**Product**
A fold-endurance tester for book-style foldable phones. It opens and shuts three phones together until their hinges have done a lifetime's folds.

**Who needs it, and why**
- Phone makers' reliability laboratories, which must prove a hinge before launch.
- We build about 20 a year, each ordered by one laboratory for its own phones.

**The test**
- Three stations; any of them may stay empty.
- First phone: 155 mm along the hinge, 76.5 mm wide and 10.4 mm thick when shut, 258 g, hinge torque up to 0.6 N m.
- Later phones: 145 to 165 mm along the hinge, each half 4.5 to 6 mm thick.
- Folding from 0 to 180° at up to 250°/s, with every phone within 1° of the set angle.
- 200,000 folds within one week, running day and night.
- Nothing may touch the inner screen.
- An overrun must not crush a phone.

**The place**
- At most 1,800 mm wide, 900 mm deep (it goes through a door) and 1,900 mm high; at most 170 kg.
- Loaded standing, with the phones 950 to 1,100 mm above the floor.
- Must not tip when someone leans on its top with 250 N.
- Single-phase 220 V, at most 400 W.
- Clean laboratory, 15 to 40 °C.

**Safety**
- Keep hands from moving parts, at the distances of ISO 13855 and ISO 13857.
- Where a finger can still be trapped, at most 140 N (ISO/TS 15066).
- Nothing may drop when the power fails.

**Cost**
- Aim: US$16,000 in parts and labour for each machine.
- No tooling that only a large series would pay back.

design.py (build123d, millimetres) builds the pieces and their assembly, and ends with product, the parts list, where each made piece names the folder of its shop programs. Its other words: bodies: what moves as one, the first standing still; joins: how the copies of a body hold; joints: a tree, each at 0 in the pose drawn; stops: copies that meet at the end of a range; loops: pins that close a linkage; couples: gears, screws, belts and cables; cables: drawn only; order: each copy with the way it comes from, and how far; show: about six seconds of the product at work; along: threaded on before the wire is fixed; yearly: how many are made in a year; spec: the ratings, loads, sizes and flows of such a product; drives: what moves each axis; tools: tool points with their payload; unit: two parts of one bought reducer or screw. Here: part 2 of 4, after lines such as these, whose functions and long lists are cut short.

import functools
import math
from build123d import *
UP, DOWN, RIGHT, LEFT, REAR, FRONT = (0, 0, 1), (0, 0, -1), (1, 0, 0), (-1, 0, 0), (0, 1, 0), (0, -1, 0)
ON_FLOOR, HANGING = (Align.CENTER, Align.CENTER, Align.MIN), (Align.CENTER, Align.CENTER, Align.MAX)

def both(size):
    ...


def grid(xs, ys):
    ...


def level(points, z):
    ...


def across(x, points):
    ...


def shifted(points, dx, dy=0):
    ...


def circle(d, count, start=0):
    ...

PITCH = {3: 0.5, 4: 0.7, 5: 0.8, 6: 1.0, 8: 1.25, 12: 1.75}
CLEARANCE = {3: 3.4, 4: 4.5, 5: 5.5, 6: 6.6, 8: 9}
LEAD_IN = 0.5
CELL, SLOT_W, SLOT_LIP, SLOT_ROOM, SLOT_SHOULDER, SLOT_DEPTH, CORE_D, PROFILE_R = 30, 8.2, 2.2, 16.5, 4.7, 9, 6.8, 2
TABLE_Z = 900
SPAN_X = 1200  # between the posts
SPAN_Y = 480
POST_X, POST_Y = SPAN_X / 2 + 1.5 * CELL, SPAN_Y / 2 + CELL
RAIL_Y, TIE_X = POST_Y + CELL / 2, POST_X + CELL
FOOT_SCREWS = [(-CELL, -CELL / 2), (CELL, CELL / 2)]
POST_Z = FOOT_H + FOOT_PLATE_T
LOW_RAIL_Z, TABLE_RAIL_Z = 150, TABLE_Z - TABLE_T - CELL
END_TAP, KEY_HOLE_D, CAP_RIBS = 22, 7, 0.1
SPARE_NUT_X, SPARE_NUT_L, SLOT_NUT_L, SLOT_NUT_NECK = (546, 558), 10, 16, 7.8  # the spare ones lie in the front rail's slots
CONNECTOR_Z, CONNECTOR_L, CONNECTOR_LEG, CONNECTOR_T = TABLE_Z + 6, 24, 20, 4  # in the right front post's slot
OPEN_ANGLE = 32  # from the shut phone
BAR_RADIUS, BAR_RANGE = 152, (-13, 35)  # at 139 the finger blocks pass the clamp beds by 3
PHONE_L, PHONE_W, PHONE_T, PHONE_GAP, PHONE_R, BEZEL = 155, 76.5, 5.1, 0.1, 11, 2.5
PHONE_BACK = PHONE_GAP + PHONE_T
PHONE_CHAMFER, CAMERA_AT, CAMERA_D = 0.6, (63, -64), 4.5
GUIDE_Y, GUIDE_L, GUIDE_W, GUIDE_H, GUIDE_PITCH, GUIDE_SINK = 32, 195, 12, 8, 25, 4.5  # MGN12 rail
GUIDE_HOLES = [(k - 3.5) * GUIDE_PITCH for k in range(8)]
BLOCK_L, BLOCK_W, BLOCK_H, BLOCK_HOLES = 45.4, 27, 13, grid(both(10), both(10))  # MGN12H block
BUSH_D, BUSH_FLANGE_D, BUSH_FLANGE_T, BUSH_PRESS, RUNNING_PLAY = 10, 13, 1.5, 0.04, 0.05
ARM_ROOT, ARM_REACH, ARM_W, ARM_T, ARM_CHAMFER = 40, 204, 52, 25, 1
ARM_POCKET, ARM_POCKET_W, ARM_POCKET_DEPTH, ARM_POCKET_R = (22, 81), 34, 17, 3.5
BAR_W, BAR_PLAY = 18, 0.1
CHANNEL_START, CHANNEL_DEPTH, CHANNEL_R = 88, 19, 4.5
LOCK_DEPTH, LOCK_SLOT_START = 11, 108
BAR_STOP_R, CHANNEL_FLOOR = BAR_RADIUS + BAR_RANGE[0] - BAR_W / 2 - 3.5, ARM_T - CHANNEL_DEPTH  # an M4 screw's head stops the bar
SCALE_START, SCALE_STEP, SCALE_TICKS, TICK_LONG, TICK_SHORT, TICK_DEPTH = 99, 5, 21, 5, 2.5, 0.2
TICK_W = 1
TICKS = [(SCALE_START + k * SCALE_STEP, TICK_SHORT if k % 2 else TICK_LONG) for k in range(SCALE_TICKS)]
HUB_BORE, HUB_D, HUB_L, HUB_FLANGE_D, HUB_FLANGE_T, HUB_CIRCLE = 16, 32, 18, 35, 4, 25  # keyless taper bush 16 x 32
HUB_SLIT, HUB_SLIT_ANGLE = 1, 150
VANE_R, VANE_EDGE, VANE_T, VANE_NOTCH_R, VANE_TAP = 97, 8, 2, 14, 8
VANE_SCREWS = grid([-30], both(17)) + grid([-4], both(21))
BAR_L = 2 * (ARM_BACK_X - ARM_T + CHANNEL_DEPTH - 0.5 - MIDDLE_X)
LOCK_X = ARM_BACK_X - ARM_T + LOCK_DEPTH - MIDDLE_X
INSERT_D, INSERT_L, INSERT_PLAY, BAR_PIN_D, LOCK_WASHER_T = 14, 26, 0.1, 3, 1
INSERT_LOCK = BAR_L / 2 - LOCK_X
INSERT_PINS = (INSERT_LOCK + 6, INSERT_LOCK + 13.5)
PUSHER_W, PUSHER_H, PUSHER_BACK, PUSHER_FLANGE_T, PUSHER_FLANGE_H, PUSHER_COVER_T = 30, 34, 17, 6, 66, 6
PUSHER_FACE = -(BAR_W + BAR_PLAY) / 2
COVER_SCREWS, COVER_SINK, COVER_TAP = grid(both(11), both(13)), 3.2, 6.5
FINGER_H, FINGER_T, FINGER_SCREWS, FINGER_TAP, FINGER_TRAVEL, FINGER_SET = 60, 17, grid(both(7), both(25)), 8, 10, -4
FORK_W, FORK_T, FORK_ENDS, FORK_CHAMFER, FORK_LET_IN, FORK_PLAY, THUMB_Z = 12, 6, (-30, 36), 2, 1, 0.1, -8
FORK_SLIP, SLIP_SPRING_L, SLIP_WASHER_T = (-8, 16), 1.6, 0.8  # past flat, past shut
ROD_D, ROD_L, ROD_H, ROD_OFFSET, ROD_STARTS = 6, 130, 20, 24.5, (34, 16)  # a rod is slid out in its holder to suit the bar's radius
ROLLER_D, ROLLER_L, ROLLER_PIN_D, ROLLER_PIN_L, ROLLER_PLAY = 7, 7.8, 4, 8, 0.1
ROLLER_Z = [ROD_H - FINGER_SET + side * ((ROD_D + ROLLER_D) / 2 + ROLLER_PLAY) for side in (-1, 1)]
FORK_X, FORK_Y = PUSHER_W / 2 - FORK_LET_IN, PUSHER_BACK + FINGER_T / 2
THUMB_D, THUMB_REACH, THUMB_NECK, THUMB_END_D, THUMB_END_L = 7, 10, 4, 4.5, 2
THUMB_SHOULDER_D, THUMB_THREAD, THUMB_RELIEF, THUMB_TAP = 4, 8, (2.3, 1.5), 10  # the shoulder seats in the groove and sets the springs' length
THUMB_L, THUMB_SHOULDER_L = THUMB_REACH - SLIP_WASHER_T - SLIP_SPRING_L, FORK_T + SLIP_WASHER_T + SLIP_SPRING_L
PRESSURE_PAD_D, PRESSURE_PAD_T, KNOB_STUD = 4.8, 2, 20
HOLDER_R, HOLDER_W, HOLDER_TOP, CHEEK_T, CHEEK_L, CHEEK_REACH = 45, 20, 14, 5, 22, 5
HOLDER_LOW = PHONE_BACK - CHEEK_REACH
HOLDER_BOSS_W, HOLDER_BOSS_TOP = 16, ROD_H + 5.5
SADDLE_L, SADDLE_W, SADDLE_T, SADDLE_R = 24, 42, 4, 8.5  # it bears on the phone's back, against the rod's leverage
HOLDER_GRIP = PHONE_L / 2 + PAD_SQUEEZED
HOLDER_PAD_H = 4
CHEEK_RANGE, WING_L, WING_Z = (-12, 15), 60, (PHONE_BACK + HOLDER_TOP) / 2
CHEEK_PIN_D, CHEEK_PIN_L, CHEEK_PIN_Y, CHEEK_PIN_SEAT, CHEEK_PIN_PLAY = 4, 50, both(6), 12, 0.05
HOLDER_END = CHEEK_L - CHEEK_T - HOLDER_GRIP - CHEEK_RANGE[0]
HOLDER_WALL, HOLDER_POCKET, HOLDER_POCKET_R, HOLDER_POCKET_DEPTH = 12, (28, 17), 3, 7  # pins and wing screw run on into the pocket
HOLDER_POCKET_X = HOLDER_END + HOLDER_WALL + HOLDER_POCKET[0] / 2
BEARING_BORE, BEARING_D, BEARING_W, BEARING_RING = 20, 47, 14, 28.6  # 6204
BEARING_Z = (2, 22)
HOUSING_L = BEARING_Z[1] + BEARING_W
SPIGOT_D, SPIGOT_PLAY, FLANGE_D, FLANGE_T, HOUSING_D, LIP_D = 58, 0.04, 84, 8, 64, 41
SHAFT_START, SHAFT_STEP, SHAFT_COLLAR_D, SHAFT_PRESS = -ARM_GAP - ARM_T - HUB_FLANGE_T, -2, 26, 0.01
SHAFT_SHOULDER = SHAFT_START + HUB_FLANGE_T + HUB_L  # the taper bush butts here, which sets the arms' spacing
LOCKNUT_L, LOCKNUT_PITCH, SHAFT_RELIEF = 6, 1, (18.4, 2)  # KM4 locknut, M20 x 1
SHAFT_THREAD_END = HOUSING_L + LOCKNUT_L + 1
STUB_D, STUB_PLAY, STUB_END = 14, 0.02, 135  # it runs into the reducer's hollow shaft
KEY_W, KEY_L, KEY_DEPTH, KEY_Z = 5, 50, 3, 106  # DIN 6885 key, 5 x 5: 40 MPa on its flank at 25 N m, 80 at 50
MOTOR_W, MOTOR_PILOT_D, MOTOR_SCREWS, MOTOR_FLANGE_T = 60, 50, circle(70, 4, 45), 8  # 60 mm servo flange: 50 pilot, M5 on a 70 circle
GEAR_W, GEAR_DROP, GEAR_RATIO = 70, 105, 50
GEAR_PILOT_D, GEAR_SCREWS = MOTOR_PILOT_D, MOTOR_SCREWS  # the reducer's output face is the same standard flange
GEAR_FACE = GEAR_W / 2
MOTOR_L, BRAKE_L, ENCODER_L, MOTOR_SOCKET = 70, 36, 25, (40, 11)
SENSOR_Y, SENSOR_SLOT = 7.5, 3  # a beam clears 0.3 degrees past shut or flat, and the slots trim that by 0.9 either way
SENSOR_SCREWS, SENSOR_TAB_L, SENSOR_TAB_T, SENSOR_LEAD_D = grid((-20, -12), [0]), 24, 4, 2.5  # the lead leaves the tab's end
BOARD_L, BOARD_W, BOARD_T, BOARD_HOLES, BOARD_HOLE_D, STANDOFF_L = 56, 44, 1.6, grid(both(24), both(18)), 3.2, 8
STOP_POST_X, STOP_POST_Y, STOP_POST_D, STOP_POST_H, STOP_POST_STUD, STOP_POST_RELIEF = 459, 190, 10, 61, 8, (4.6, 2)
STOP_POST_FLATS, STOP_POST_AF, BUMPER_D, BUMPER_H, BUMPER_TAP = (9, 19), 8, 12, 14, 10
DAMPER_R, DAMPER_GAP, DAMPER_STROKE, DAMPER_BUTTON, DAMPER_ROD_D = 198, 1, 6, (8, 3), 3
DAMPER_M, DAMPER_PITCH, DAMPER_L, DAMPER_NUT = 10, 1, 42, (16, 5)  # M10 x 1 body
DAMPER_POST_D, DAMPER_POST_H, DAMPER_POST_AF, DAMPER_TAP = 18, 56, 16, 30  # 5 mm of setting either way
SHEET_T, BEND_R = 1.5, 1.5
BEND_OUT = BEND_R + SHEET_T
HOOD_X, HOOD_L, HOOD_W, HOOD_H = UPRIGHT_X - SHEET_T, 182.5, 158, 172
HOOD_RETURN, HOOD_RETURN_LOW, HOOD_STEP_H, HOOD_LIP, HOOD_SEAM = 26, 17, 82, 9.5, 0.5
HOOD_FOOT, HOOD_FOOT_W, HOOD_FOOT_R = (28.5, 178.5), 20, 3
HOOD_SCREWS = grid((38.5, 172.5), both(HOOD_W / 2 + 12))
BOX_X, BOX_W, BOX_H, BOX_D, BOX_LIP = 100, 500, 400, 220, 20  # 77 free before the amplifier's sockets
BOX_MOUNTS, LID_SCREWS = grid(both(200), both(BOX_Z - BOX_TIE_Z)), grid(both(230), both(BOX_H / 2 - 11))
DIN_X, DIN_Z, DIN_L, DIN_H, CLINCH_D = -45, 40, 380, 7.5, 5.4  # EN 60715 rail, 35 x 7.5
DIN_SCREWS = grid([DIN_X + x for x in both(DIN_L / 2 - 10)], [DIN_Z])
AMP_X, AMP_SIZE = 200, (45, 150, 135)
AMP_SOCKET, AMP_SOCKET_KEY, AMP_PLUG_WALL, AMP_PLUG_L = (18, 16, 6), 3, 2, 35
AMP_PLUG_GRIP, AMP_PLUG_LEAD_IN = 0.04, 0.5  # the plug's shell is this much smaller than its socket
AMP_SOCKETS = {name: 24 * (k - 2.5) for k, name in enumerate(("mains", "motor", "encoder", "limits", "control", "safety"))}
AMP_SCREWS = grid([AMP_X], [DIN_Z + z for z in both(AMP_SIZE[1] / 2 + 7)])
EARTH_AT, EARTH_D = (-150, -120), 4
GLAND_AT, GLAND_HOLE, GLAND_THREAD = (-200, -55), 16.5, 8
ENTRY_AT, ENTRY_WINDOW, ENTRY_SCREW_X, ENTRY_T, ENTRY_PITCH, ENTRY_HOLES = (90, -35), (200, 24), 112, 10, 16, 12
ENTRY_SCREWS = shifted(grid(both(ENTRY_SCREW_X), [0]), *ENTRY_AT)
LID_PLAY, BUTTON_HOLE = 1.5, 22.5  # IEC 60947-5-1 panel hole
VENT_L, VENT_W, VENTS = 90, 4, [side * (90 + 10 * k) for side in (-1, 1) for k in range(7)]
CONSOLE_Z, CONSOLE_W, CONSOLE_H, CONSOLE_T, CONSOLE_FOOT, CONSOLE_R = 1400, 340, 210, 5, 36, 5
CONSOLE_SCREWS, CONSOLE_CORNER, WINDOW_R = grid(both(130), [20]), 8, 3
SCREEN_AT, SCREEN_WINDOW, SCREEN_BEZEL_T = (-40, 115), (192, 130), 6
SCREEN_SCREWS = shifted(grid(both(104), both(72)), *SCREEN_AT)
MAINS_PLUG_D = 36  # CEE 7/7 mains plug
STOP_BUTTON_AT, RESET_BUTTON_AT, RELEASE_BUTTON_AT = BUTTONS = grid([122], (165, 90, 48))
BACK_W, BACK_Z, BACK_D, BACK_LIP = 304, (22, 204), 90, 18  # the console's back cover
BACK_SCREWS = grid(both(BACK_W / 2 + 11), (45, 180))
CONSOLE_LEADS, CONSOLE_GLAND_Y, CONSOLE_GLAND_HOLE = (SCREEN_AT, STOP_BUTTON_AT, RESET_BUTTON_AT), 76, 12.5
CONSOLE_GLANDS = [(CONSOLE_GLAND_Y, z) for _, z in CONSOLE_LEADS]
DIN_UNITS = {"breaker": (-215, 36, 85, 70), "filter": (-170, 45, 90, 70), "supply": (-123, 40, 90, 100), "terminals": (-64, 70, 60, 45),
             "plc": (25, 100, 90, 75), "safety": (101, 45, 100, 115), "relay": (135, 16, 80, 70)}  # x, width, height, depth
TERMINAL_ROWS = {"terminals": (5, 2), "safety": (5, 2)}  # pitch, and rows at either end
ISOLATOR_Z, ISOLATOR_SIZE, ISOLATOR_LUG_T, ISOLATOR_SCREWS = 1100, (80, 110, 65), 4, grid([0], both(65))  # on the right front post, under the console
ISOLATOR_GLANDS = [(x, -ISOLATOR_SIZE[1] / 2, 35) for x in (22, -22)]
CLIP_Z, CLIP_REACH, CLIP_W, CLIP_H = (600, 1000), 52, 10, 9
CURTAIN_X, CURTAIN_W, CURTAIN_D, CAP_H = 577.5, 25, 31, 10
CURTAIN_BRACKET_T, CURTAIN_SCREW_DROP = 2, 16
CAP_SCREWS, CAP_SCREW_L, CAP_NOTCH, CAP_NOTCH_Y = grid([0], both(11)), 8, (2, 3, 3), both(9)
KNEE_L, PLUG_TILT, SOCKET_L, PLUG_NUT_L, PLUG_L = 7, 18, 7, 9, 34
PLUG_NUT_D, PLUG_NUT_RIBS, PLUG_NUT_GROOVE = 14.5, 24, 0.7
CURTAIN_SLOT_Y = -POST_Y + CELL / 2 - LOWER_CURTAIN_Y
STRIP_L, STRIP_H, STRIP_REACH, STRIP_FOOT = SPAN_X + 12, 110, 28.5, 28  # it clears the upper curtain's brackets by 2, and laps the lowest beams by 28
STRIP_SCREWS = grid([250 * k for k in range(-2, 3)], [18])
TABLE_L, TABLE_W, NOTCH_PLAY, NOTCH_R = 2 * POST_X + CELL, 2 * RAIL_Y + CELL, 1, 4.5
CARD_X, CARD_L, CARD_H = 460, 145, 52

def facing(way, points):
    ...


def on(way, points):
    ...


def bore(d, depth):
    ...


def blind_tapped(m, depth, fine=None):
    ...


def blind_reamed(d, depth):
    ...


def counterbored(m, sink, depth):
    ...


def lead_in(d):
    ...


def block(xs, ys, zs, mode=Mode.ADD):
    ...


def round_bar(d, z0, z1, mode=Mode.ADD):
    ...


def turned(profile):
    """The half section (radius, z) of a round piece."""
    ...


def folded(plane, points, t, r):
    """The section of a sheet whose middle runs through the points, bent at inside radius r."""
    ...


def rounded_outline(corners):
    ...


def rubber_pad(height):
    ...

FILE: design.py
def shaft_profile(driven):
    hub, seat, collar, thread, stub = HUB_BORE / 2, (BEARING_BORE + SHAFT_PRESS) / 2, SHAFT_COLLAR_D / 2, BEARING_BORE / 2, (STUB_D - STUB_PLAY) / 2
    relief, relief_z, collar_z = SHAFT_RELIEF[0] / 2, HOUSING_L - SHAFT_RELIEF[1], BEARING_Z[0] + BEARING_W
    points = [(0, SHAFT_START), (hub - LEAD_IN, SHAFT_START), (hub, SHAFT_START + LEAD_IN), (hub, SHAFT_SHOULDER), (seat - LEAD_IN, SHAFT_SHOULDER),
              (seat - LEAD_IN, SHAFT_STEP), (seat, SHAFT_STEP + LEAD_IN), (seat, collar_z), (collar, collar_z), (collar, BEARING_Z[1]), (seat, BEARING_Z[1]), (seat, relief_z),
              (relief, relief_z), (relief, HOUSING_L), (thread, HOUSING_L), (thread, SHAFT_THREAD_END - 1), (thread - 1, SHAFT_THREAD_END)]
    if driven:
        return points + [(stub, SHAFT_THREAD_END), (stub, STUB_END - LEAD_IN), (stub - LEAD_IN, STUB_END), (0, STUB_END)]
    return points + [(0, SHAFT_THREAD_END)]


CENTRE_D = 4


def centre_hole(way, z):
    with on(way, [(0, 0, z)]):
        Cone(0, CENTRE_D / 2, CENTRE_D / 2 * math.sqrt(3), align=HANGING, mode=Mode.SUBTRACT)


def make_drive_shaft():
    with BuildPart() as shaft:
        revolve(turned(shaft_profile(True)), Axis.Z)
        centre_hole(DOWN, SHAFT_START)
        centre_hole(UP, STUB_END)
        with BuildSketch(Plane.YZ.offset(STUB_D / 2 - KEY_DEPTH)):
            with Locations((0, KEY_Z)):
                SlotOverall(KEY_L, KEY_W, rotation=90)
        extrude(amount=KEY_W, mode=Mode.SUBTRACT)
    return shaft.part


def make_idler_shaft():
    with BuildPart() as shaft:
        revolve(turned(shaft_profile(False)), Axis.Z)
        centre_hole(DOWN, SHAFT_START)
    return shaft.part


LOCK_SLOT = BAR_RADIUS + BAR_RANGE[1] - (CLEARANCE[5] - 5) / 2 - LOCK_SLOT_START
LOCK_SLOT_X = LOCK_SLOT_START + LOCK_SLOT / 2
CHANNEL_W = BAR_W + BAR_PLAY


def make_arm():
    with BuildPart() as arm:
        block((-ARM_ROOT, ARM_REACH), both(ARM_W / 2), (0, ARM_T))
        chamfer(arm.edges().filter_by(Axis.Z), ARM_CHAMFER)
        with BuildSketch(Plane.XY.offset(ARM_T)):
            with Locations((sum(ARM_POCKET) / 2, 0)):
                RectangleRounded(ARM_POCKET[1] - ARM_POCKET[0], ARM_POCKET_W, ARM_POCKET_R)
        extrude(amount=-ARM_POCKET_DEPTH, mode=Mode.SUBTRACT)
        with BuildSketch(Plane.XY.offset(ARM_T)):
            with Locations((ARM_REACH, 0)):
                RectangleRounded(2 * (ARM_REACH - CHANNEL_START), CHANNEL_W, CHANNEL_R)
        extrude(amount=-CHANNEL_DEPTH, mode=Mode.SUBTRACT)
        with BuildSketch(Plane.XZ):
            with Locations((LOCK_SLOT_X, ARM_T - LOCK_DEPTH)):
                SlotCenterToCenter(LOCK_SLOT, CLEARANCE[5])
        extrude(amount=ARM_W / 2, both=True, mode=Mode.SUBTRACT)
        with BuildSketch(Plane.XY.offset(ARM_T)):
            for length in (TICK_LONG, TICK_SHORT):
                with Locations(*[(x, 0) for x, tick in TICKS if tick == length]):
                    SlotOverall(CHANNEL_W + 2 * length, TICK_W, rotation=90)
        extrude(amount=-TICK_DEPTH, mode=Mode.SUBTRACT)
        with on(UP, [(0, 0, ARM_T)]):
            bore(HUB_D, ARM_T)
            lead_in(HUB_D)
        with on(DOWN, level(VANE_SCREWS, 0)):
            blind_tapped(4, VANE_TAP)
        with on(DOWN, [(BAR_STOP_R, 0, 0)]):
            bore(4, CHANNEL_FLOOR)
    return arm.part


def make_vane():
    with BuildPart() as vane:
        with BuildSketch():
            Circle(VANE_R)
            with Locations((VANE_EDGE, 0)):
                Rectangle(VANE_R, 2 * VANE_R, align=(Align.MIN, Align.CENTER), mode=Mode.SUBTRACT)
            Circle(VANE_NOTCH_R, mode=Mode.SUBTRACT)
            Rectangle(VANE_R, 2 * VANE_NOTCH_R, align=(Align.MIN, Align.CENTER), mode=Mode.SUBTRACT)
            with Locations(*VANE_SCREWS):
                Circle(CLEARANCE[4] / 2, mode=Mode.SUBTRACT)
        extrude(amount=-VANE_T)
    return vane.part


def make_crossbar():
    with BuildPart() as bar:
        Box(BAR_L, BAR_W, BAR_W)
        for way in (LEFT, RIGHT):
            with on(way, [(way[0] * BAR_L / 2, 0, 0)]):
                bore(INSERT_D, INSERT_L + 1)
            with on(UP, [(way[0] * LOCK_X, 0, BAR_W / 2)]):
                bore(CLEARANCE[5], BAR_W)
            with on(FRONT, [(way[0] * (BAR_L / 2 - x), -BAR_W / 2, 0) for x in INSERT_PINS]):
                bore(BAR_PIN_D, BAR_W)
    return bar.part


def make_bar_insert():
    with BuildPart() as insert:
        round_bar(INSERT_D - INSERT_PLAY, 0, INSERT_L)
        chamfer(insert.edges().filter_by(GeomType.CIRCLE), LEAD_IN)
        with on(RIGHT, [(INSERT_D / 2, 0, INSERT_LOCK)]):
            bore(5, INSERT_D)
        with on(REAR, [(0, INSERT_D / 2, z) for z in INSERT_PINS]):
            bore(BAR_PIN_D, INSERT_D)
    return insert.part


def stop_post_profile(d, height):
    relief_d, relief_l = STOP_POST_RELIEF
    return [(0, -STOP_POST_STUD), (2.2, -STOP_POST_STUD), (3, 0.8 - STOP_POST_STUD), (3, -relief_l), (relief_d / 2, -relief_l), (relief_d / 2, 0),
            (d / 2, 0), (d / 2, height), (0, height)]


def studded_post(d, height, af):
    """It screws into the table, and has two spanner flats."""
    with BuildPart() as post:
        revolve(turned(stop_post_profile(d, height)), Axis.Z)
        for side in (-1, 1):
            block((side * af / 2, side * d), both(d), STOP_POST_FLATS, Mode.SUBTRACT)
    return post.part


def make_stop_post():
    with BuildPart() as post:
        add(studded_post(STOP_POST_D, STOP_POST_H, STOP_POST_AF))
        with on(UP, [(0, 0, STOP_POST_H)]):
            blind_tapped(5, BUMPER_TAP)
    return post.part


def make_damper_post():
    with BuildPart() as post:
        add(studded_post(DAMPER_POST_D, DAMPER_POST_H, DAMPER_POST_AF))
        with on(UP, [(0, 0, DAMPER_POST_H)]):
            blind_tapped(DAMPER_M, DAMPER_TAP, DAMPER_PITCH)
    return post.part


def make_drive_cover():
    t, side, top = SHEET_T, (HOOD_W - SHEET_T) / 2, HOOD_H - SHEET_T / 2
    flat_side, return_top = HOOD_W / 2 - BEND_OUT, HOOD_H - HOOD_LIP - HOOD_SEAM
    with BuildPart() as cover:
        hoop = [(-side, BEND_OUT), (-side, top), (side, top), (side, BEND_OUT)]
        extrude(folded(Plane.YZ.offset(BEND_OUT), hoop, t, BEND_R), amount=HOOD_L - 2 * BEND_OUT, dir=RIGHT)
        ends = [(t / 2, HOOD_H - HOOD_LIP), (t / 2, top), (HOOD_L - t / 2, top), (HOOD_L - t / 2, BEND_OUT)]
        extrude(folded(Plane.XZ.offset(flat_side), ends, t, BEND_R), amount=2 * flat_side, dir=REAR)
        for s in (-1, 1):
            lap = [(t / 2, s * (HOOD_W / 2 - HOOD_RETURN)), (t / 2, s * side), (HOOD_RETURN, s * side)]
            extrude(folded(Plane.XY.offset(BEND_OUT), lap, t, BEND_R), amount=return_top - BEND_OUT, dir=UP)
            block((0, t), (s * (HOOD_W / 2 - HOOD_RETURN_LOW), 0), (0, HOOD_STEP_H), Mode.SUBTRACT)
            foot = [(s * side, HOOD_FOOT_W), (s * side, t / 2), (s * (HOOD_W / 2 + HOOD_FOOT_W), t / 2)]
            extrude(folded(Plane.YZ.offset(HOOD_FOOT[0]), foot, t, BEND_R), amount=HOOD_FOOT[1] - HOOD_FOOT[0], dir=RIGHT)
        tips = cover.edges().filter_by(Axis.Z).group_by(Axis.Y)
        fillet(tips[0] + tips[-1], HOOD_FOOT_R)
        with on(UP, level(HOOD_SCREWS, t)):
            bore(CLEARANCE[5], t)
    return cover.part


def make_front_strip():
    """An angle on the table's front edge, under the upper curtain's beams; its ends turn back to the posts."""
    t, front, end = SHEET_T, SHEET_T / 2 - STRIP_REACH, (STRIP_L - SHEET_T) / 2
    with BuildPart() as strip:
        angle = [(STRIP_FOOT, t / 2), (front, t / 2), (front, STRIP_H)]
        extrude(folded(Plane.YZ, angle, t, BEND_R), amount=SPAN_X / 2 - NOTCH_PLAY, both=True)
        ends = [(-end, -HOOD_SEAM), (-end, front), (end, front), (end, -HOOD_SEAM)]
        extrude(folded(Plane.XY.offset(BEND_OUT), ends, t, BEND_R), amount=STRIP_H - BEND_OUT, dir=UP)
        with on(UP, level(STRIP_SCREWS, t)):
            bore(CLEARANCE[5], t)
    return strip.part


def make_junction_board():
    with BuildPart() as board:
        Box(BOARD_L, BOARD_W, BOARD_T, align=ON_FLOOR)
        with on(UP, level(BOARD_HOLES, BOARD_T)):
            bore(BOARD_HOLE_D, BOARD_T)
    return board.part


# Pushers and phone holders

FINGER_SLOT = FINGER_TRAVEL - (CLEARANCE[3] - 3)


def make_pusher_body():
    with BuildPart() as body:
        block(both(PUSHER_W / 2), (PUSHER_FACE, PUSHER_BACK), both(PUSHER_H / 2))
        block(both(PUSHER_W / 2), (PUSHER_BACK - PUSHER_FLANGE_T, PUSHER_BACK), both(PUSHER_FLANGE_H / 2))
        Box(PUSHER_W, CHANNEL_W, CHANNEL_W, mode=Mode.SUBTRACT)
        with BuildSketch(Plane.XZ):
            with Locations(*FINGER_SCREWS):
                SlotCenterToCenter(FINGER_SLOT, CLEARANCE[3], rotation=90)
        extrude(amount=-PUSHER_BACK, mode=Mode.SUBTRACT)
        with on(FRONT, [(x, PUSHER_FACE, z) for x, z in COVER_SCREWS]):
            blind_tapped(3, COVER_TAP)
        with on(UP, [(0, 0, PUSHER_H / 2)]):
            bore(6, PUSHER_H / 2)
    return body.part


def make_pusher_cover():
    with BuildPart() as cover:
        Box(PUSHER_W, PUSHER_H, PUSHER_COVER_T, align=ON_FLOOR)
        with on(UP, level(COVER_SCREWS, PUSHER_COVER_T)):
            counterbored(3, COVER_SINK, PUSHER_COVER_T)
    return cover.part


def make_pressure_pad():
    with BuildPart() as pad:
        round_bar(PRESSURE_PAD_D, 0, PRESSURE_PAD_T)
    return pad.part


def make_finger_block():
    with BuildPart() as finger:
        Box(PUSHER_W, FINGER_T, FINGER_H)
        block((FORK_X, PUSHER_W), both((FORK_W + FORK_PLAY) / 2), both(FINGER_H), Mode.SUBTRACT)
        with on(FRONT, [(x, -FINGER_T / 2, z) for x, z in FINGER_SCREWS]):
            blind_tapped(3, FINGER_TAP)
        with on(RIGHT, [(FORK_X, 0, THUMB_Z)]):
            bore(3, THUMB_TAP)
            bore(3 - PITCH[3], PUSHER_W)
    return finger.part


FORK_SLOT_W = THUMB_SHOULDER_D + FORK_PLAY
FORK_SLOT_L, FORK_SLOT_Z = THUMB_SHOULDER_D + FORK_SLIP[1] - FORK_SLIP[0], THUMB_Z - sum(FORK_SLIP) / 2


def make_fork():
    with BuildPart() as fork:
        block((0, FORK_T), both(FORK_W / 2), FORK_ENDS)
        chamfer(fork.edges().filter_by(Axis.X), FORK_CHAMFER)
        with BuildSketch(Plane.YZ):
            with Locations((0, FORK_SLOT_Z)):
                SlotOverall(FORK_SLOT_L, FORK_SLOT_W, rotation=90)
        extrude(amount=FORK_T, mode=Mode.SUBTRACT)
        with on(RIGHT, across(FORK_T, grid([0], ROLLER_Z))):
            bore(3, FORK_T)
    return fork.part


def make_roller():
    with BuildPart() as roller:
        round_bar(ROLLER_D, 0, ROLLER_L)
        round_bar(ROLLER_PIN_D + ROLLER_PLAY, 0, ROLLER_L, Mode.SUBTRACT)
    return roller.part


def thumb_screw_profile():
    grip, end, shoulder, relief = THUMB_D / 2, THUMB_END_D / 2, THUMB_SHOULDER_D / 2, THUMB_RELIEF[0] / 2
    tip, thread_end, neck_end = -THUMB_SHOULDER_L - THUMB_THREAD, -THUMB_SHOULDER_L - THUMB_RELIEF[1], THUMB_L + THUMB_NECK
    return [(0, tip), (1.1, tip), (1.5, tip + 0.4), (1.5, thread_end), (relief, thread_end), (relief, -THUMB_SHOULDER_L), (shoulder, -THUMB_SHOULDER_L),
            (shoulder, 0), (grip, 0), (grip, THUMB_L), (1.5, THUMB_L), (1.5, neck_end), (end, neck_end), (end, neck_end + THUMB_END_L), (0, neck_end + THUMB_END_L)]


def make_thumb_screw():
    with BuildPart() as screw:
        revolve(turned(thumb_screw_profile()), Axis.Z)
    return screw.part


def make_holder_pad():
    return rubber_pad(HOLDER_PAD_H)


def cheek_wall(side):
    """What reaches down beside the phone's right (1) or left (-1) edge."""
    block((side * HOLDER_GRIP, side * (HOLDER_GRIP + CHEEK_T)), both(HOLDER_W / 2), (HOLDER_LOW, HOLDER_TOP))


def holder_outline():
    """Corners (x, y, radius) of the bar with its saddle."""
    bar, saddle, end = HOLDER_W / 2, SADDLE_W / 2, SADDLE_L / 2
    rear = [(HOLDER_GRIP + CHEEK_T, bar, 0), (end, bar, SADDLE_R), (end, saddle, 2), (-end, saddle, 2), (-end, bar, SADDLE_R), (HOLDER_END, bar, 0)]
    return rear + [(x, -y, r) for x, y, r in rear[::-1]]


def make_holder():
    with BuildPart() as holder:
        block((HOLDER_END, HOLDER_GRIP), both(HOLDER_W / 2), (PHONE_BACK, HOLDER_TOP))
        cheek_wall(1)
        extrude(Plane.XY.offset(PHONE_BACK) * rounded_outline(holder_outline()), amount=SADDLE_T, dir=UP)
        block(both(HOLDER_BOSS_W / 2), both(HOLDER_W / 2), (HOLDER_TOP, HOLDER_BOSS_TOP))
        with BuildSketch(Plane.XY.offset(HOLDER_TOP)):
            with Locations((HOLDER_POCKET_X, 0)):
                RectangleRounded(*HOLDER_POCKET, HOLDER_POCKET_R)
        extrude(amount=-HOLDER_POCKET_DEPTH, mode=Mode.SUBTRACT)
        with on(FRONT, [(0, -HOLDER_W / 2, ROD_H)]):
            bore(ROD_D, HOLDER_W)
        with on(DOWN, [(0, 0, PHONE_BACK)]):
            bore(4, ROD_H - PHONE_BACK)
        with on(LEFT, [(HOLDER_END, 0, WING_Z)]):
            bore(4, HOLDER_WALL)
        with on(LEFT, across(HOLDER_END, grid(CHEEK_PIN_Y, [WING_Z]))):
            bore(CHEEK_PIN_D + CHEEK_PIN_PLAY, HOLDER_WALL + HOLDER_POCKET_R)
    return holder.part


CHEEK_ENDS = (-HOLDER_GRIP - CHEEK_T, CHEEK_L - HOLDER_GRIP - CHEEK_T)


def make_holder_cheek():
    with BuildPart() as cheek:
        block(CHEEK_ENDS, both(HOLDER_W / 2), (PHONE_BACK, HOLDER_TOP))
        cheek_wall(-1)
        with on(RIGHT, [(CHEEK_ENDS[1], 0, WING_Z)]):
            bore(CLEARANCE[4], CHEEK_L)
        with on(RIGHT, across(CHEEK_ENDS[1], grid(CHEEK_PIN_Y, [WING_Z]))):
            blind_reamed(CHEEK_PIN_D, CHEEK_PIN_SEAT)
    return cheek.part


# Control box and console

def on_back_wall(points, y=0):
    return [(x, y, z) for x, z in points]


def make_control_box():
    t, top, front = SHEET_T, (BOX_H - SHEET_T) / 2, SHEET_T / 2 - BOX_D
    with BuildPart() as box:
        section = [(front, BOX_LIP - BOX_H / 2), (front, -top), (-t / 2, -top), (-t / 2, top), (front, top), (front, BOX_H / 2 - BOX_LIP)]
        extrude(folded(Plane.YZ, section, t, BEND_R), amount=BOX_W / 2, both=True)
        for d, points in ((CLEARANCE[6], BOX_MOUNTS), (CLINCH_D, DIN_SCREWS + AMP_SCREWS), (EARTH_D, [EARTH_AT])):
            with on(REAR, on_back_wall(points)):
                bore(d, t)
        with on(FRONT, on_back_wall(LID_SCREWS, -BOX_D)):
            bore(CLINCH_D, t)
        with BuildSketch(Plane.XY.offset(-BOX_H / 2)):
            with Locations(ENTRY_AT):
                RectangleRounded(*ENTRY_WINDOW, WINDOW_R)
            with Locations(GLAND_AT):
                Circle(GLAND_HOLE / 2)
            with Locations(*ENTRY_SCREWS):
                Circle(CLINCH_D / 2)
        extrude(amount=t, mode=Mode.SUBTRACT)
    return box.part


def make_control_lid():
    t, side = SHEET_T, BOX_W / 2 + LID_PLAY + SHEET_T / 2
    with BuildPart() as lid:
        extrude(folded(Plane.XY, [(-side, BOX_D), (-side, -t / 2), (side, -t / 2), (side, BOX_D)], t, BEND_R), amount=BOX_H / 2, both=True)
        for d, points in ((CLEARANCE[5], LID_SCREWS), (EARTH_D, [EARTH_AT])):
            with on(REAR, on_back_wall(points)):
                bore(d, t)
        with BuildSketch(Plane.YZ):
            with Locations(*grid([BOX_D / 2], VENTS)):
                SlotOverall(VENT_L, VENT_W)
        extrude(amount=BOX_W, both=True, mode=Mode.SUBTRACT)
    return lid.part


def make_console():
    t = CONSOLE_T
    with BuildPart() as console:
        extrude(folded(Plane.YZ, [(t / 2, CONSOLE_H), (t / 2, t / 2), (CONSOLE_FOOT, t / 2)], t, CONSOLE_R), amount=CONSOLE_W / 2, both=True)
        fillet(console.edges().filter_by(Axis.Y).group_by(Axis.Z)[-1], CONSOLE_CORNER)
        with BuildSketch(Plane.XZ):
            with Locations(SCREEN_AT):
                RectangleRounded(*SCREEN_WINDOW, WINDOW_R)
            with Locations(*BUTTONS):
                Circle(BUTTON_HOLE / 2)
            with Locations(*SCREEN_SCREWS, *BACK_SCREWS):
                Circle(2)
        extrude(amount=-t, mode=Mode.SUBTRACT)
        with on(UP, level(CONSOLE_SCREWS, t)):
            bore(CLEARANCE[6], t)
    return console.part


def make_console_back():
    """A tray over the screen's and the buttons' terminals; the leads leave through glands in its lower wall."""
    t, (near, far), end = SHEET_T, BACK_Z, (BACK_W - SHEET_T) / 2
    lip, back, tip = CONSOLE_T + t / 2, CONSOLE_T + BACK_D - t / 2, BACK_W / 2 + BACK_LIP
    with BuildPart() as tray:
        hat = [(-tip, lip), (-end, lip), (-end, back), (end, back), (end, lip), (tip, lip)]
        extrude(folded(Plane.XY.offset(near + BEND_OUT), hat, t, BEND_R), amount=far - near - 2 * BEND_OUT, dir=UP)
        sides = [(CONSOLE_T + HOOD_SEAM, near + t / 2), (back, near + t / 2), (back, far - t / 2), (CONSOLE_T + HOOD_SEAM, far - t / 2)]
        extrude(folded(Plane.YZ, sides, t, BEND_R), amount=BACK_W / 2 - BEND_OUT, both=True)
        with on(REAR, on_back_wall(BACK_SCREWS, CONSOLE_T + t)):
            bore(CLEARANCE[4], t)
        with on(RIGHT, across(BACK_W / 2, CONSOLE_GLANDS)):
            bore(CONSOLE_GLAND_HOLE, t)
    return tray.part


# Bought: fasteners

HEAD_D, KEY_AF = {3: 5.5, 4: 7, 5: 8.5, 6: 10, 8: 13}, {3: 2.5, 4: 3, 5: 4, 6: 5, 8: 6}
BUTTON_D, BUTTON_AF = {3: 5.7, 4: 7.6, 6: 10.5, 8: 14}, {3: 2, 4: 2.5, 6: 4, 8: 5}


def hexagon(af, z0, z1, mode=Mode.ADD):
    face = Face(Wire.make_polygon(level(circle(af / math.cos(math.pi / 6), 6), z0)))
    extrude(face, amount=z1 - z0, dir=UP, mode=mode)


@functools.cache
def make_cap_screw(m, length):
    with BuildPart() as screw:
        round_bar(m, -length, 0)
        round_bar(HEAD_D[m], 0, m)
        hexagon(KEY_AF[m], 0.45 * m, m, Mode.SUBTRACT)
    return screw.part


@functools.cache
def make_button_screw(m, length):
    r, h = BUTTON_D[m] / 2, 0.55 * m
    with BuildPart() as screw:
        revolve(turned([(0, -length), (m / 2, -length), (m / 2, 0), (r, 0), (r, 0.15 * h), (0.9 * r, 0.4 * h), (0.45 * r, h), (0, h)]), Axis.Z)
        hexagon(BUTTON_AF[m], 0.35 * h, h, Mode.SUBTRACT)
    return screw.part


@functools.cache
def make_set_screw(m, length):
    with BuildPart() as screw:
        round_bar(m, -length, 0)
        chamfer(screw.edges().sort_by(Axis.Z)[0], 0.12 * m)
        hexagon(m / 2, -length / 2.5, 0, Mode.SUBTRACT)
    return screw.part


@functools.cache
def make_dowel(d, length):
    with BuildPart() as pin:
        round_bar(d, 0, length)
        chamfer(pin.edges().filter_by(GeomType.CIRCLE), 0.1 * d)
    return pin.part


def make_nut(m, af, h):
    with BuildPart() as nut:
        hexagon(af, 0, h)
        round_bar(m, 0, h, Mode.SUBTRACT)
    return nut.part


def make_clinch_nut():
    with BuildPart() as nut:
        round_bar(7.9, 0, 2)
        round_bar(CLINCH_D, -0.9, 0)
        round_bar(4, -0.9, 2, Mode.SUBTRACT)
    return nut.part


def make_slot_nut(length=SLOT_NUT_L):
    half = [(SLOT_NUT_NECK / 2, -0.4), (SLOT_NUT_NECK / 2, -SLOT_LIP), (7.8, -SLOT_LIP), (7.8, -4.5), (4.8, -7.5)]
    with BuildPart() as nut:
        with BuildSketch(Plane.YZ):
            Polygon(*[(-y, z) for y, z in half], *half[::-1], align=None)
        extrude(amount=length / 2, both=True)
        round_bar(6, -SLOT_DEPTH, 0, Mode.SUBTRACT)
    return nut.part


def make_corner_connector():
    with BuildPart() as connector:
        add(make_slot_nut(CONNECTOR_L))
        block((-CONNECTOR_L / 2, CONNECTOR_T - CONNECTOR_L / 2), both(SLOT_NUT_NECK / 2), (-SLOT_LIP, CONNECTOR_LEG))
    return connector.part

def make_post_cap():
    with BuildPart() as cap:
        with BuildSketch():
            RectangleRounded(3 * CELL, 2 * CELL, PROFILE_R)
        extrude(amount=4)
        with Locations(*FOOT_SCREWS):
            Cylinder((CORE_D + CAP_RIBS) / 2, 8, align=HANGING)
    return cap.part


def make_cable_clip():
    with BuildPart() as clip:
        block((-SLOT_W, CLIP_REACH), both(CLIP_W / 2), (0, CLIP_H + 2))
        block((SLOT_W, CLIP_REACH - 2), both(CLIP_W / 2), (0, CLIP_H), Mode.SUBTRACT)
        block(both(SLOT_W / 2), both(CLIP_W / 2), (-2 * SLOT_LIP, 0))
    return clip.part


def make_foot():
    with BuildPart() as foot:
        revolve(turned([(0, 0), (30, 0), (30, 8), (12, 16), (6, 16), (6, 70), (0, 70)]), Axis.Z)
        hexagon(17, 16, 24)
    return foot.part


def make_roller_pin():
    with BuildPart() as pin:
        round_bar(3, -5, 0)
        round_bar(ROLLER_PIN_D, 0, ROLLER_PIN_L)
        round_bar(6.5, ROLLER_PIN_L, ROLLER_PIN_L + 2.5)
        hexagon(2, ROLLER_PIN_L + 0.7, ROLLER_PIN_L + 2.5, Mode.SUBTRACT)
    return pin.part


def make_wing_screw():
    with BuildPart() as screw:
        revolve(turned([(0, -WING_L), (2, -WING_L), (2, 0), (5, 0), (5, 1), (4, 1), (3.2, 6), (0, 6)]), Axis.Z)
        with BuildSketch(Plane.XZ):
            for side in (-1, 1):
                with Locations((side * 5.8, 8)):
                    SlotOverall(12, 5.5, rotation=side * 55)
        extrude(amount=1, both=True)
    return screw.part


def make_gauge_lock():
    with BuildPart() as screw:
        round_bar(4, -16, 0)
        round_bar(8, 0, 6)
        round_bar(16, 6, 9.5)
    return screw.part


def make_lobed_knob():
    with BuildPart() as knob:
        round_bar(14, 0, 5)
        round_bar(24, 5, 15)
        fillet(knob.edges().filter_by(GeomType.CIRCLE).group_by(SortBy.RADIUS)[-1], 2)
        with Locations(*level(circle(26, 14), 5)):
            Cylinder(2, 10, align=ON_FLOOR, mode=Mode.SUBTRACT)
        round_bar(10, 0, 8, Mode.SUBTRACT)
    return knob.part


def make_knob_stud():
    with BuildPart() as stud:
        round_bar(6, -KNOB_STUD, 0)
        round_bar(10, 0, 8)
    return stud.part


def make_standoff():
    with BuildPart() as standoff:
        hexagon(5.5, 0, STANDOFF_L)
        round_bar(3, -6, 0)
        round_bar(3, 2, STANDOFF_L, Mode.SUBTRACT)
    return standoff.part


def make_bumper():
    with BuildPart() as bumper:
        round_bar(BUMPER_D, 0, BUMPER_H)
        fillet(bumper.edges().sort_by(Axis.Z)[-1], BUMPER_D / 2 - 0.5)
        round_bar(5, -8, 0)
    return bumper.part


def make_damper():
    with BuildPart() as body:
        round_bar(DAMPER_M, -DAMPER_L, 0)
        chamfer(body.edges().sort_by(Axis.Z)[0], LEAD_IN)
        for side in (-1, 1):
            block((side * (DAMPER_M / 2 - LEAD_IN), side * DAMPER_M), both(DAMPER_M), (-5, 0), Mode.SUBTRACT)
        round_bar(DAMPER_ROD_D + RUNNING_PLAY, -3 * DAMPER_STROKE, 0, Mode.SUBTRACT)
    return body.part


def make_damper_plunger():
    d, h = DAMPER_BUTTON
    with BuildPart() as plunger:
        round_bar(DAMPER_ROD_D, -DAMPER_STROKE, DAMPER_STROKE)
        round_bar(d, DAMPER_STROKE, DAMPER_STROKE + h)
        chamfer(plunger.edges().sort_by(Axis.Z)[-1], LEAD_IN)
    return plunger.part


# Bought: guides, bearings and drive

def make_guide_rail():
    with BuildPart() as rail:
        Box(GUIDE_L, GUIDE_W, GUIDE_H, align=ON_FLOOR)
        with Locations(*[(0, y, 5.5) for y in both(GUIDE_W / 2)]):
            Box(GUIDE_L, 2, 1.8, mode=Mode.SUBTRACT)
        with on(UP, level(grid(GUIDE_HOLES, [0]), GUIDE_H)):
            counterbored(3, GUIDE_SINK, GUIDE_H)
    return rail.part


def make_guide_block():
    with BuildPart() as slider:
        block(both(BLOCK_L / 2), both(BLOCK_W / 2 - 0.5), (3, BLOCK_H - 0.5))
        block(both(16), both(BLOCK_W / 2), (3, BLOCK_H))
        block(both(BLOCK_L), both(GUIDE_W / 2 + 0.04), (0, GUIDE_H + 0.04), Mode.SUBTRACT)
        with Locations(*[(0, y, 5.5) for y in both(GUIDE_W / 2)]):
            Box(BLOCK_L, 1.9, 1.72)
        with on(UP, level(BLOCK_HOLES, BLOCK_H)):
            bore(3, 4)
        for way in (LEFT, RIGHT):  # the end seals' screws
            with on(way, across(way[0] * BLOCK_L / 2, grid(both(9.5), [9]))):
                bore(3, 0.6)
    return slider.part


def make_ring(bore_d, d, width):
    with BuildPart() as ring:
        round_bar(d, 0, width)
        round_bar(bore_d, 0, width, Mode.SUBTRACT)
    return ring.part


def make_bearing_ring(bore_d, d):
    with BuildPart() as ring:
        add(make_ring(bore_d, d, BEARING_W))
        chamfer(ring.edges().filter_by(GeomType.CIRCLE).filter_by(lambda edge: round(2 * edge.radius) in (BEARING_BORE, BEARING_D)), 0.6)
    return ring.part


def make_locknut():
    with BuildPart() as nut:
        revolve(turned([(10, 0), (13, 0), (16, 1.7), (16, LOCKNUT_L), (10, LOCKNUT_L)]), Axis.Z)
        with PolarLocations(16, 4):
            Box(4, 4, LOCKNUT_L, align=ON_FLOOR, mode=Mode.SUBTRACT)
    return nut.part


def make_key():
    with BuildPart() as key:
        with BuildSketch(Plane.YZ):
            SlotOverall(KEY_L, KEY_W, rotation=90)
        extrude(amount=KEY_W)
    return key.part


def make_taper_bush():
    with BuildPart() as bush:
        round_bar(HUB_D, -HUB_L, 0)
        round_bar(HUB_FLANGE_D, 0, HUB_FLANGE_T)
        round_bar(HUB_BORE, -HUB_L, HUB_FLANGE_T, Mode.SUBTRACT)
        with on(UP, level(circle(HUB_CIRCLE, 6), HUB_FLANGE_T)):
            bore(CLEARANCE[4], 8)
            bore(4, 19)
        with on(UP, level(circle(HUB_CIRCLE, 2, HUB_SLIT_ANGLE), HUB_FLANGE_T)):  # jacking holes
            bore(3.3, HUB_FLANGE_T)
        with Locations(Rotation(0, 0, HUB_SLIT_ANGLE)):
            block((0, HUB_FLANGE_D), both(HUB_SLIT / 2), (-HUB_L, HUB_FLANGE_T), Mode.SUBTRACT)
    return bush.part


def make_reducer():
    """A planetary stage below, and a hypoid stage in the cube."""
    half = GEAR_W / 2
    with BuildPart() as case:
        Box(GEAR_W, GEAR_W, GEAR_W)
        chamfer(case.edges().filter_by(Axis.X), 3)
        with on(LEFT, [(-half - 3, 0, 0)]):
            Cylinder((GEAR_PILOT_D - SPIGOT_PLAY) / 2, 3, align=HANGING)
            bore(25.1, GEAR_W + 3)
        round_bar(MOTOR_W - 2, 20 - GEAR_DROP, -half)
        block(both(MOTOR_W / 2), both(MOTOR_W / 2), (-GEAR_DROP, 20 - GEAR_DROP))
        with on(LEFT, [(-26, 0, 0)]):
            bore(52, 44)
        round_bar(20.1, -GEAR_DROP, -15, Mode.SUBTRACT)
        round_bar(46, -76, -45, Mode.SUBTRACT)
        round_bar(MOTOR_PILOT_D, -GEAR_DROP, 4 - GEAR_DROP, Mode.SUBTRACT)
        with on(LEFT, across(-half, GEAR_SCREWS)):
            bore(5, 10)
        with on(DOWN, level(MOTOR_SCREWS, -GEAR_DROP)):
            bore(5, 10)
    return case.part


def make_reducer_output():
    """The keyed hollow shaft with its wheel; a slit collar at its mouth draws it shut on the drive shaft."""
    inside, mouth, end = STUB_D / 2, -GEAR_FACE - 20, GEAR_FACE + 2
    with BuildPart() as output:
        revolve(turned([(inside, mouth + LEAD_IN), (inside + LEAD_IN, mouth), (15, mouth), (15, mouth + 12), (12.5, mouth + 12), (12.5, -25.9), (25, -25.9), (25, -14),
                        (16, -9), (12.5, -9), (12.5, end), (inside, end)]), Axis.Z)
        block((0, inside + 2.3), both(KEY_W / 2), (mouth, end), Mode.SUBTRACT)
        block((-15, 0), both(0.75), (mouth, mouth + 12), Mode.SUBTRACT)
        with on(REAR, [(-11, 15, mouth + 6)]):
            bore(6, 10)
    return output.part


def make_reducer_input():
    with BuildPart() as pinion:
        revolve(turned([(7, -100), (10, -100), (10, -75.9), (22, -75.9), (22, -45.1), (10, -45.1), (10, -24), (5, -14), (0, -14), (0, -73), (7, -73)]), Axis.Z)
    return pinion.part


def motor_section(z0, z1):
    """The 60 mm body, with its corners cut back for the flange screws, and a socket on its rear face."""
    half, cut = MOTOR_W / 2, 18.5
    corners = [(half, -cut), (half, cut), (cut, cut), (cut, half), (-cut, half), (-cut, cut), (-half, cut), (-half, -cut), (-cut, -cut), (-cut, -half), (cut, -half), (cut, -cut)]
    extrude(Face(Wire.make_polygon(level(corners, z0))), amount=z1 - z0, dir=UP)
    block(both(9), (half, MOTOR_SOCKET[0]), [z0 + MOTOR_SOCKET[1] + z for z in both(8)])
    with on(REAR, [(0, MOTOR_SOCKET[0], z0 + MOTOR_SOCKET[1])]):
        Cylinder(6, SOCKET_L, align=ON_FLOOR)


def make_servo_motor():
    with BuildPart() as motor:
        block(both(MOTOR_W / 2), both(MOTOR_W / 2), (-MOTOR_FLANGE_T, 0))
        round_bar(MOTOR_PILOT_D - SPIGOT_PLAY, 0, 3)
        motor_section(-MOTOR_L, -MOTOR_FLANGE_T)
        round_bar(STUB_D + 0.1, -MOTOR_L, 3, Mode.SUBTRACT)
        round_bar(31, 10 - MOTOR_L, -14, Mode.SUBTRACT)
        with on(UP, level(MOTOR_SCREWS, 0)):
            bore(CLEARANCE[5], MOTOR_FLANGE_T)
    return motor.part


def make_servo_brake():
    with BuildPart() as brake:
        motor_section(-BRAKE_L, 0)
        round_bar(STUB_D + 0.1, -BRAKE_L, 0, Mode.SUBTRACT)
        round_bar(43, -14, -9, Mode.SUBTRACT)
    return brake.part


def make_servo_encoder():
    with BuildPart() as encoder:
        motor_section(-ENCODER_L, 0)
        round_bar(40, 4 - ENCODER_L, 0, Mode.SUBTRACT)
    return encoder.part


def make_servo_rotor():
    with BuildPart() as rotor:
        round_bar(STUB_D, -MOTOR_L - BRAKE_L - 10, 30)
        round_bar(30, 10.1 - MOTOR_L, -14.1)
        round_bar(42, -MOTOR_L - 13.7, -MOTOR_L - 9.3)
        round_bar(32, -MOTOR_L - BRAKE_L - 10, -MOTOR_L - BRAKE_L - 8.5)
    return rotor.part


def make_slot_sensor():
    with BuildPart() as sensor:
        block((-6.5, 5.5), both(3.5), (0, 21))
        block((-SENSOR_TAB_L, 0), both(5), (0, SENSOR_TAB_T))
        block(both(2.5), both(3.5), (11, 21), Mode.SUBTRACT)
        with BuildSketch():
            with Locations(*SENSOR_SCREWS):
                SlotCenterToCenter(SENSOR_SLOT, CLEARANCE[3], rotation=90)
        extrude(amount=SENSOR_TAB_T, mode=Mode.SUBTRACT)
    return sensor.part


# Bought: phones, curtains and controls

def phone_face(length, width, r, z):
    with BuildSketch(Plane.XY.offset(z)) as face:
        with Locations((0, -PHONE_GAP)):
            Rectangle(length, width - PHONE_GAP, align=(Align.CENTER, Align.MAX))
        fillet(face.vertices().group_by(Axis.Y)[0], r)
    return face.sketch


def screen_face(side):
    return phone_face(PHONE_L - 2 * BEZEL, PHONE_W - BEZEL, PHONE_R - BEZEL, side * PHONE_GAP)


def make_phone_screen(side):
    with BuildPart() as screen:
        extrude(screen_face(side), amount=0.5, dir=(0, 0, side))
        if side > 0:
            with on(DOWN, [(*CAMERA_AT, PHONE_GAP)]):
                bore(CAMERA_D, 0.3)
    return screen.part


def make_phone_half(side):
    """side: -1 is the lower half, 1 the upper; their knuckles lie side by side in the bezel."""
    outer, inner = PHONE_L / 2 - BEZEL / 4, PHONE_L / 2 - 3 * BEZEL / 4
    own, other = (outer, inner) if side < 0 else (inner, outer)
    with BuildPart() as half:
        extrude(phone_face(PHONE_L, PHONE_W, PHONE_R, side * PHONE_GAP), amount=PHONE_T, dir=(0, 0, side))
        rims = half.edges().group_by(Axis.Z)
        chamfer((rims[0] + rims[-1]).filter_by(lambda edge: edge.center().Y < -1), PHONE_CHAMFER)
        extrude(screen_face(side), amount=0.5, dir=(0, 0, side), mode=Mode.SUBTRACT)
        with on(RIGHT, [(x, 0, 0) for x in both(other)]):
            Cylinder(2.05, BEZEL / 2, mode=Mode.SUBTRACT)
        with on(RIGHT, [(x, 0, 0) for x in both(own)]):
            Cylinder(2, BEZEL / 2)
        if side < 0:
            for keys in ((-8, 14), (20, 32)):
                block(keys, (-PHONE_W - 0.4, 0.1 - PHONE_W), (-3.6, -1.7))
    return half.part


def make_curtain_body(length):
    with BuildPart() as body:
        with BuildSketch(Plane.XY.offset(CAP_H)):
            RectangleRounded(CURTAIN_W - 2, CURTAIN_D - 2, 3)
        extrude(amount=length - 2 * CAP_H)
        add(make_curtain_window(length), mode=Mode.SUBTRACT)
    return body.part


def make_curtain_window(length):
    """The optics' front filter, and the dark strips in the side grooves."""
    front, side = 1 - CURTAIN_W / 2, CURTAIN_D / 2 - 1
    with BuildPart() as window:
        block((front, 6), both(7), (CAP_H, length - CAP_H))
        block((-3, 6), both(side), (CAP_H, length - CAP_H))
    return window.part


def make_curtain_cap():
    with BuildPart() as cap:
        with BuildSketch():
            RectangleRounded(CURTAIN_W, CURTAIN_D, 3)
        extrude(amount=CAP_H)
        round_bar(13, -CURTAIN_BRACKET_T, 0)
        with Locations(*grid([-CURTAIN_W / 2], CAP_NOTCH_Y)):
            Box(*CAP_NOTCH, align=ON_FLOOR, mode=Mode.SUBTRACT)
        with on(DOWN, level(CAP_SCREWS, 0)):
            bore(3, CAP_SCREW_L)
    return cap.part


def make_plug_nut():
    with BuildPart() as nut:
        add(make_ring(12, PLUG_NUT_D, PLUG_NUT_L))
        with PolarLocations(PLUG_NUT_D / 2, PLUG_NUT_RIBS):
            Box(PLUG_NUT_GROOVE, PLUG_NUT_GROOVE, PLUG_NUT_L, align=ON_FLOOR, mode=Mode.SUBTRACT)
    return nut.part


def make_m12_plug():
    with BuildPart() as plug:
        revolve(turned([(0, -SOCKET_L), (6, -SOCKET_L), (6, -22), (3.5, -PLUG_L), (0, -PLUG_L)]), Axis.Z)
    return plug.part


KNEE = Location((0, 0, -KNEE_L), (0, -PLUG_TILT, 0))
PLUG_SEAT = KNEE * Location((0, 0, -KNEE_L))


def make_curtain_socket():
    """The curtain's short lead, bent over, with its socket: IEC 61076-2-101, M12 x 1."""
    with BuildPart() as socket:
        round_bar(10, -KNEE_L, 0)
        with Locations(KNEE):
            Sphere(5.5)
            Cylinder(5, KNEE_L, align=HANGING)
        with Locations(PLUG_SEAT):
            Cylinder(6, SOCKET_L, align=HANGING)
    return socket.part


def make_curtain_bracket():
    t, post = CURTAIN_BRACKET_T, SPAN_X / 2 - CURTAIN_X
    with BuildPart() as bracket:
        section = [(-CURTAIN_W / 2 - 1, -t / 2), (post - t / 2, -t / 2), (post - t / 2, -28)]
        extrude(folded(Plane.XZ, section, t, 1), amount=CURTAIN_SLOT_Y + 6, both=True)
        round_bar(13, -t, 0, Mode.SUBTRACT)
        with on(UP, level(CAP_SCREWS, 0)):
            bore(CLEARANCE[3], t)
        with BuildSketch(Plane.YZ.offset(post)):
            with Locations(*grid(both(CURTAIN_SLOT_Y), [-CURTAIN_SCREW_DROP])):
                SlotCenterToCenter(9, CLEARANCE[6], rotation=90)
        extrude(amount=-t, mode=Mode.SUBTRACT)
    return bracket.part


def make_job_card():
    with BuildPart() as card:
        Box(CARD_L, CARD_H, 0.6, align=ON_FLOOR)
    return card.part


def make_din_rail():
    with BuildPart() as rail:
        block(both(DIN_L / 2), both(13.5), (-DIN_H, 0))
        block(both(DIN_L / 2), both(17.5), (-1, 0))
        block(both(DIN_L / 2), both(12.5), (1 - DIN_H, 0), Mode.SUBTRACT)
        with on(UP, level(shifted(DIN_SCREWS, -DIN_X, -DIN_Z), 1 - DIN_H)):
            bore(CLEARANCE[4], 1)
    return rail.part


def make_din_unit(name):
    _, w, h, d = DIN_UNITS[name]
    with BuildPart() as unit:
        block(both(w / 2), both(h / 2), (-4, d - 10))
        block(both(w / 2), both(h / 2 - 14), (0, d))
        block(both(w / 2), both(17.5), (-1, 0), Mode.SUBTRACT)
        block(both(w / 2), both(16.7), (-4, 0), Mode.SUBTRACT)
        pitch, rows = TERMINAL_ROWS.get(name, (8, 1))
        poles, tiers = int(w // pitch), [y for row in range(rows) for y in both(h / 2 - 14 * (row + 0.5) / rows)]
        with on(UP, level(grid([(k - (poles - 1) / 2) * pitch for k in range(poles)], tiers), d - 10)):
            bore(pitch / 2, 5)
    return unit.part


def socket_section(z, less=0):
    """One corner is cut off, so that the plug goes on one way only."""
    with BuildSketch(Plane.XY.offset(z)) as section:
        Rectangle(*[size - less for size in AMP_SOCKET[:2]])
        chamfer(section.vertices().sort_by_distance((*AMP_SOCKET[:2], z))[0], AMP_SOCKET_KEY)
    return section.sketch


def make_amplifier_plug():
    with BuildPart() as plug:
        Box(*[size + 2 * AMP_PLUG_WALL for size in AMP_SOCKET[:2]], AMP_PLUG_L, align=ON_FLOOR)
        chamfer(plug.edges().group_by(Axis.Z)[-1], AMP_PLUG_WALL)
        extrude(socket_section(0, AMP_PLUG_GRIP), amount=AMP_SOCKET[2], mode=Mode.SUBTRACT)
        chamfer(plug.faces().sort_by(Axis.Z)[0].inner_wires()[0].edges(), AMP_PLUG_LEAD_IN)
    return plug.part


def make_amplifier():
    w, h, d = AMP_SIZE
    with BuildPart() as amplifier:
        block(both(w / 2), both(h / 2), (0, d))
        block(both(w / 2), both(h / 2 + 13), (0, 3))
        with Locations(*[(-w / 2, 0, 12 + 8 * k) for k in range(7)]):
            Box(16, h, 4, mode=Mode.SUBTRACT)
        for y in AMP_SOCKETS.values():
            extrude(Location((0, y)) * socket_section(d), amount=AMP_SOCKET[2])
        with on(UP, level(shifted(AMP_SCREWS, -AMP_X, -DIN_Z), 3)):
            bore(CLEARANCE[4], 3)
    return amplifier.part


ENTRY_X = [(k - (ENTRY_HOLES - 1) / 2) * ENTRY_PITCH for k in range(ENTRY_HOLES)]


def make_cable_entry():
    with BuildPart() as entry:
        with BuildSketch():
            RectangleRounded(2 * ENTRY_SCREW_X + 16, 40, 5)
        extrude(amount=ENTRY_T)
        with on(UP, level(grid(ENTRY_X, [0]), ENTRY_T)):
            bore(7, ENTRY_T)
        with on(UP, level(grid(both(ENTRY_SCREW_X), [0]), ENTRY_T)):
            bore(CLEARANCE[4], ENTRY_T)
    return entry.part


def make_gland(m, af, neck_d, cap_d, length, cable_d):
    neck, cap = neck_d / 2, cap_d / 2
    with BuildPart() as gland:
        round_bar(m, -GLAND_THREAD, 0)
        hexagon(af, 0, 3.5)
        revolve(turned([(0, 3.5), (neck, 3.5), (neck, 5.5), (cap, 5.5), (cap, length - 6), (neck, length), (0, length)]), Axis.Z)
        round_bar(cable_d, -GLAND_THREAD, length, Mode.SUBTRACT)
    return gland.part


def make_mains_plug():
    with BuildPart() as plug:
        revolve(turned([(0, 0), (6, 0), (8, 20), (MAINS_PLUG_D / 2, 28), (MAINS_PLUG_D / 2, 55), (0, 55)]), Axis.Z)
        with Locations(*level(circle(19, 2), 55)):
            Cylinder(2.4, 19, align=ON_FLOOR)
    return plug.part


def make_touch_screen():
    with BuildPart() as screen:
        with BuildSketch():
            RectangleRounded(SCREEN_WINDOW[0] + 28, SCREEN_WINDOW[1] + 26, 5)
        extrude(amount=SCREEN_BEZEL_T)
        block(both(SCREEN_WINDOW[0] / 2 - 1), both(SCREEN_WINDOW[1] / 2 - 1), (-32, 0))
        block(both(77), both(43), (SCREEN_BEZEL_T - 1, SCREEN_BEZEL_T), Mode.SUBTRACT)
        with on(UP, level(shifted(SCREEN_SCREWS, -SCREEN_AT[0], -SCREEN_AT[1]), SCREEN_BEZEL_T)):
            bore(CLEARANCE[4], SCREEN_BEZEL_T)
    return screen.part


def make_button(head_d, height):
    with BuildPart() as button:
        round_bar(22, -14, 0)
        round_bar(29, 0, 8)
        round_bar(20, 8, height)
        round_bar(head_d, height - 0.3 * (height - 4), height)
        fillet(button.edges().sort_by(Axis.Z)[-1], height / 8)
    return button.part


def make_isolator():
    w, h, d = ISOLATOR_SIZE
    with BuildPart() as isolator:
        with BuildSketch():
            RectangleRounded(w, h, 6)
        extrude(amount=d)
        chamfer(isolator.edges().group_by(Axis.Z)[-1], 2)
        with BuildSketch():
            SlotCenterToCenter(2 * ISOLATOR_SCREWS[1][1], 18, rotation=90)
        extrude(amount=ISOLATOR_LUG_T)
        with on(UP, level(ISOLATOR_SCREWS, ISOLATOR_LUG_T)):
            bore(CLEARANCE[6], ISOLATOR_LUG_T)
        with on(FRONT, ISOLATOR_GLANDS):
            bore(16, GLAND_THREAD + 4)
        round_bar(22, d - 14, d, Mode.SUBTRACT)
    return isolator.part


def make_isolator_handle():
    with BuildPart() as handle:
        round_bar(22, -14, 0)
        round_bar(50, 0, 10)
        block(both(5), both(22), (10, 28))
    return handle.part


def make_contact_block():
    with BuildPart() as contacts:
        block(both(15), both(20), (0, 45))
        round_bar(22, 0, 16, Mode.SUBTRACT)
    return contacts.part


# Where things stand

def frame(origin, x_dir, z_dir):
    return Location(Plane(origin=origin, x_dir=x_dir, z_dir=z_dir))


def at(frames, *points):
    return [f * Location(p) for f in frames for p in points]


def set_in(frames, way, points):
    return [f * p for f in frames for p in facing(way, points)]


def opposite(way):
    return tuple(-v for v in way)


RADIAL = (0, -math.cos(math.radians(OPEN_ANGLE)), math.sin(math.radians(OPEN_ANGLE)))
NORMAL = (0, math.sin(math.radians(OPEN_ANGLE)), math.cos(math.radians(OPEN_ANGLE)))
TABLE = [Location((0, 0, TABLE_Z))]
POSTS = [Location((x, y, POST_Z), 180 * (y > 0)) for x, y in grid(both(POST_X), both(POST_Y))]
LONG_RAILS = [frame((-SPAN_X / 2, y, z), REAR, RIGHT) for z in (LOW_RAIL_Z, TABLE_RAIL_Z) for y in both(RAIL_Y)]
SIDE_RAILS = [frame((x, -SPAN_Y / 2, z), LEFT, REAR) for z in (LOW_RAIL_Z, TABLE_RAIL_Z) for x in both(POST_X)]
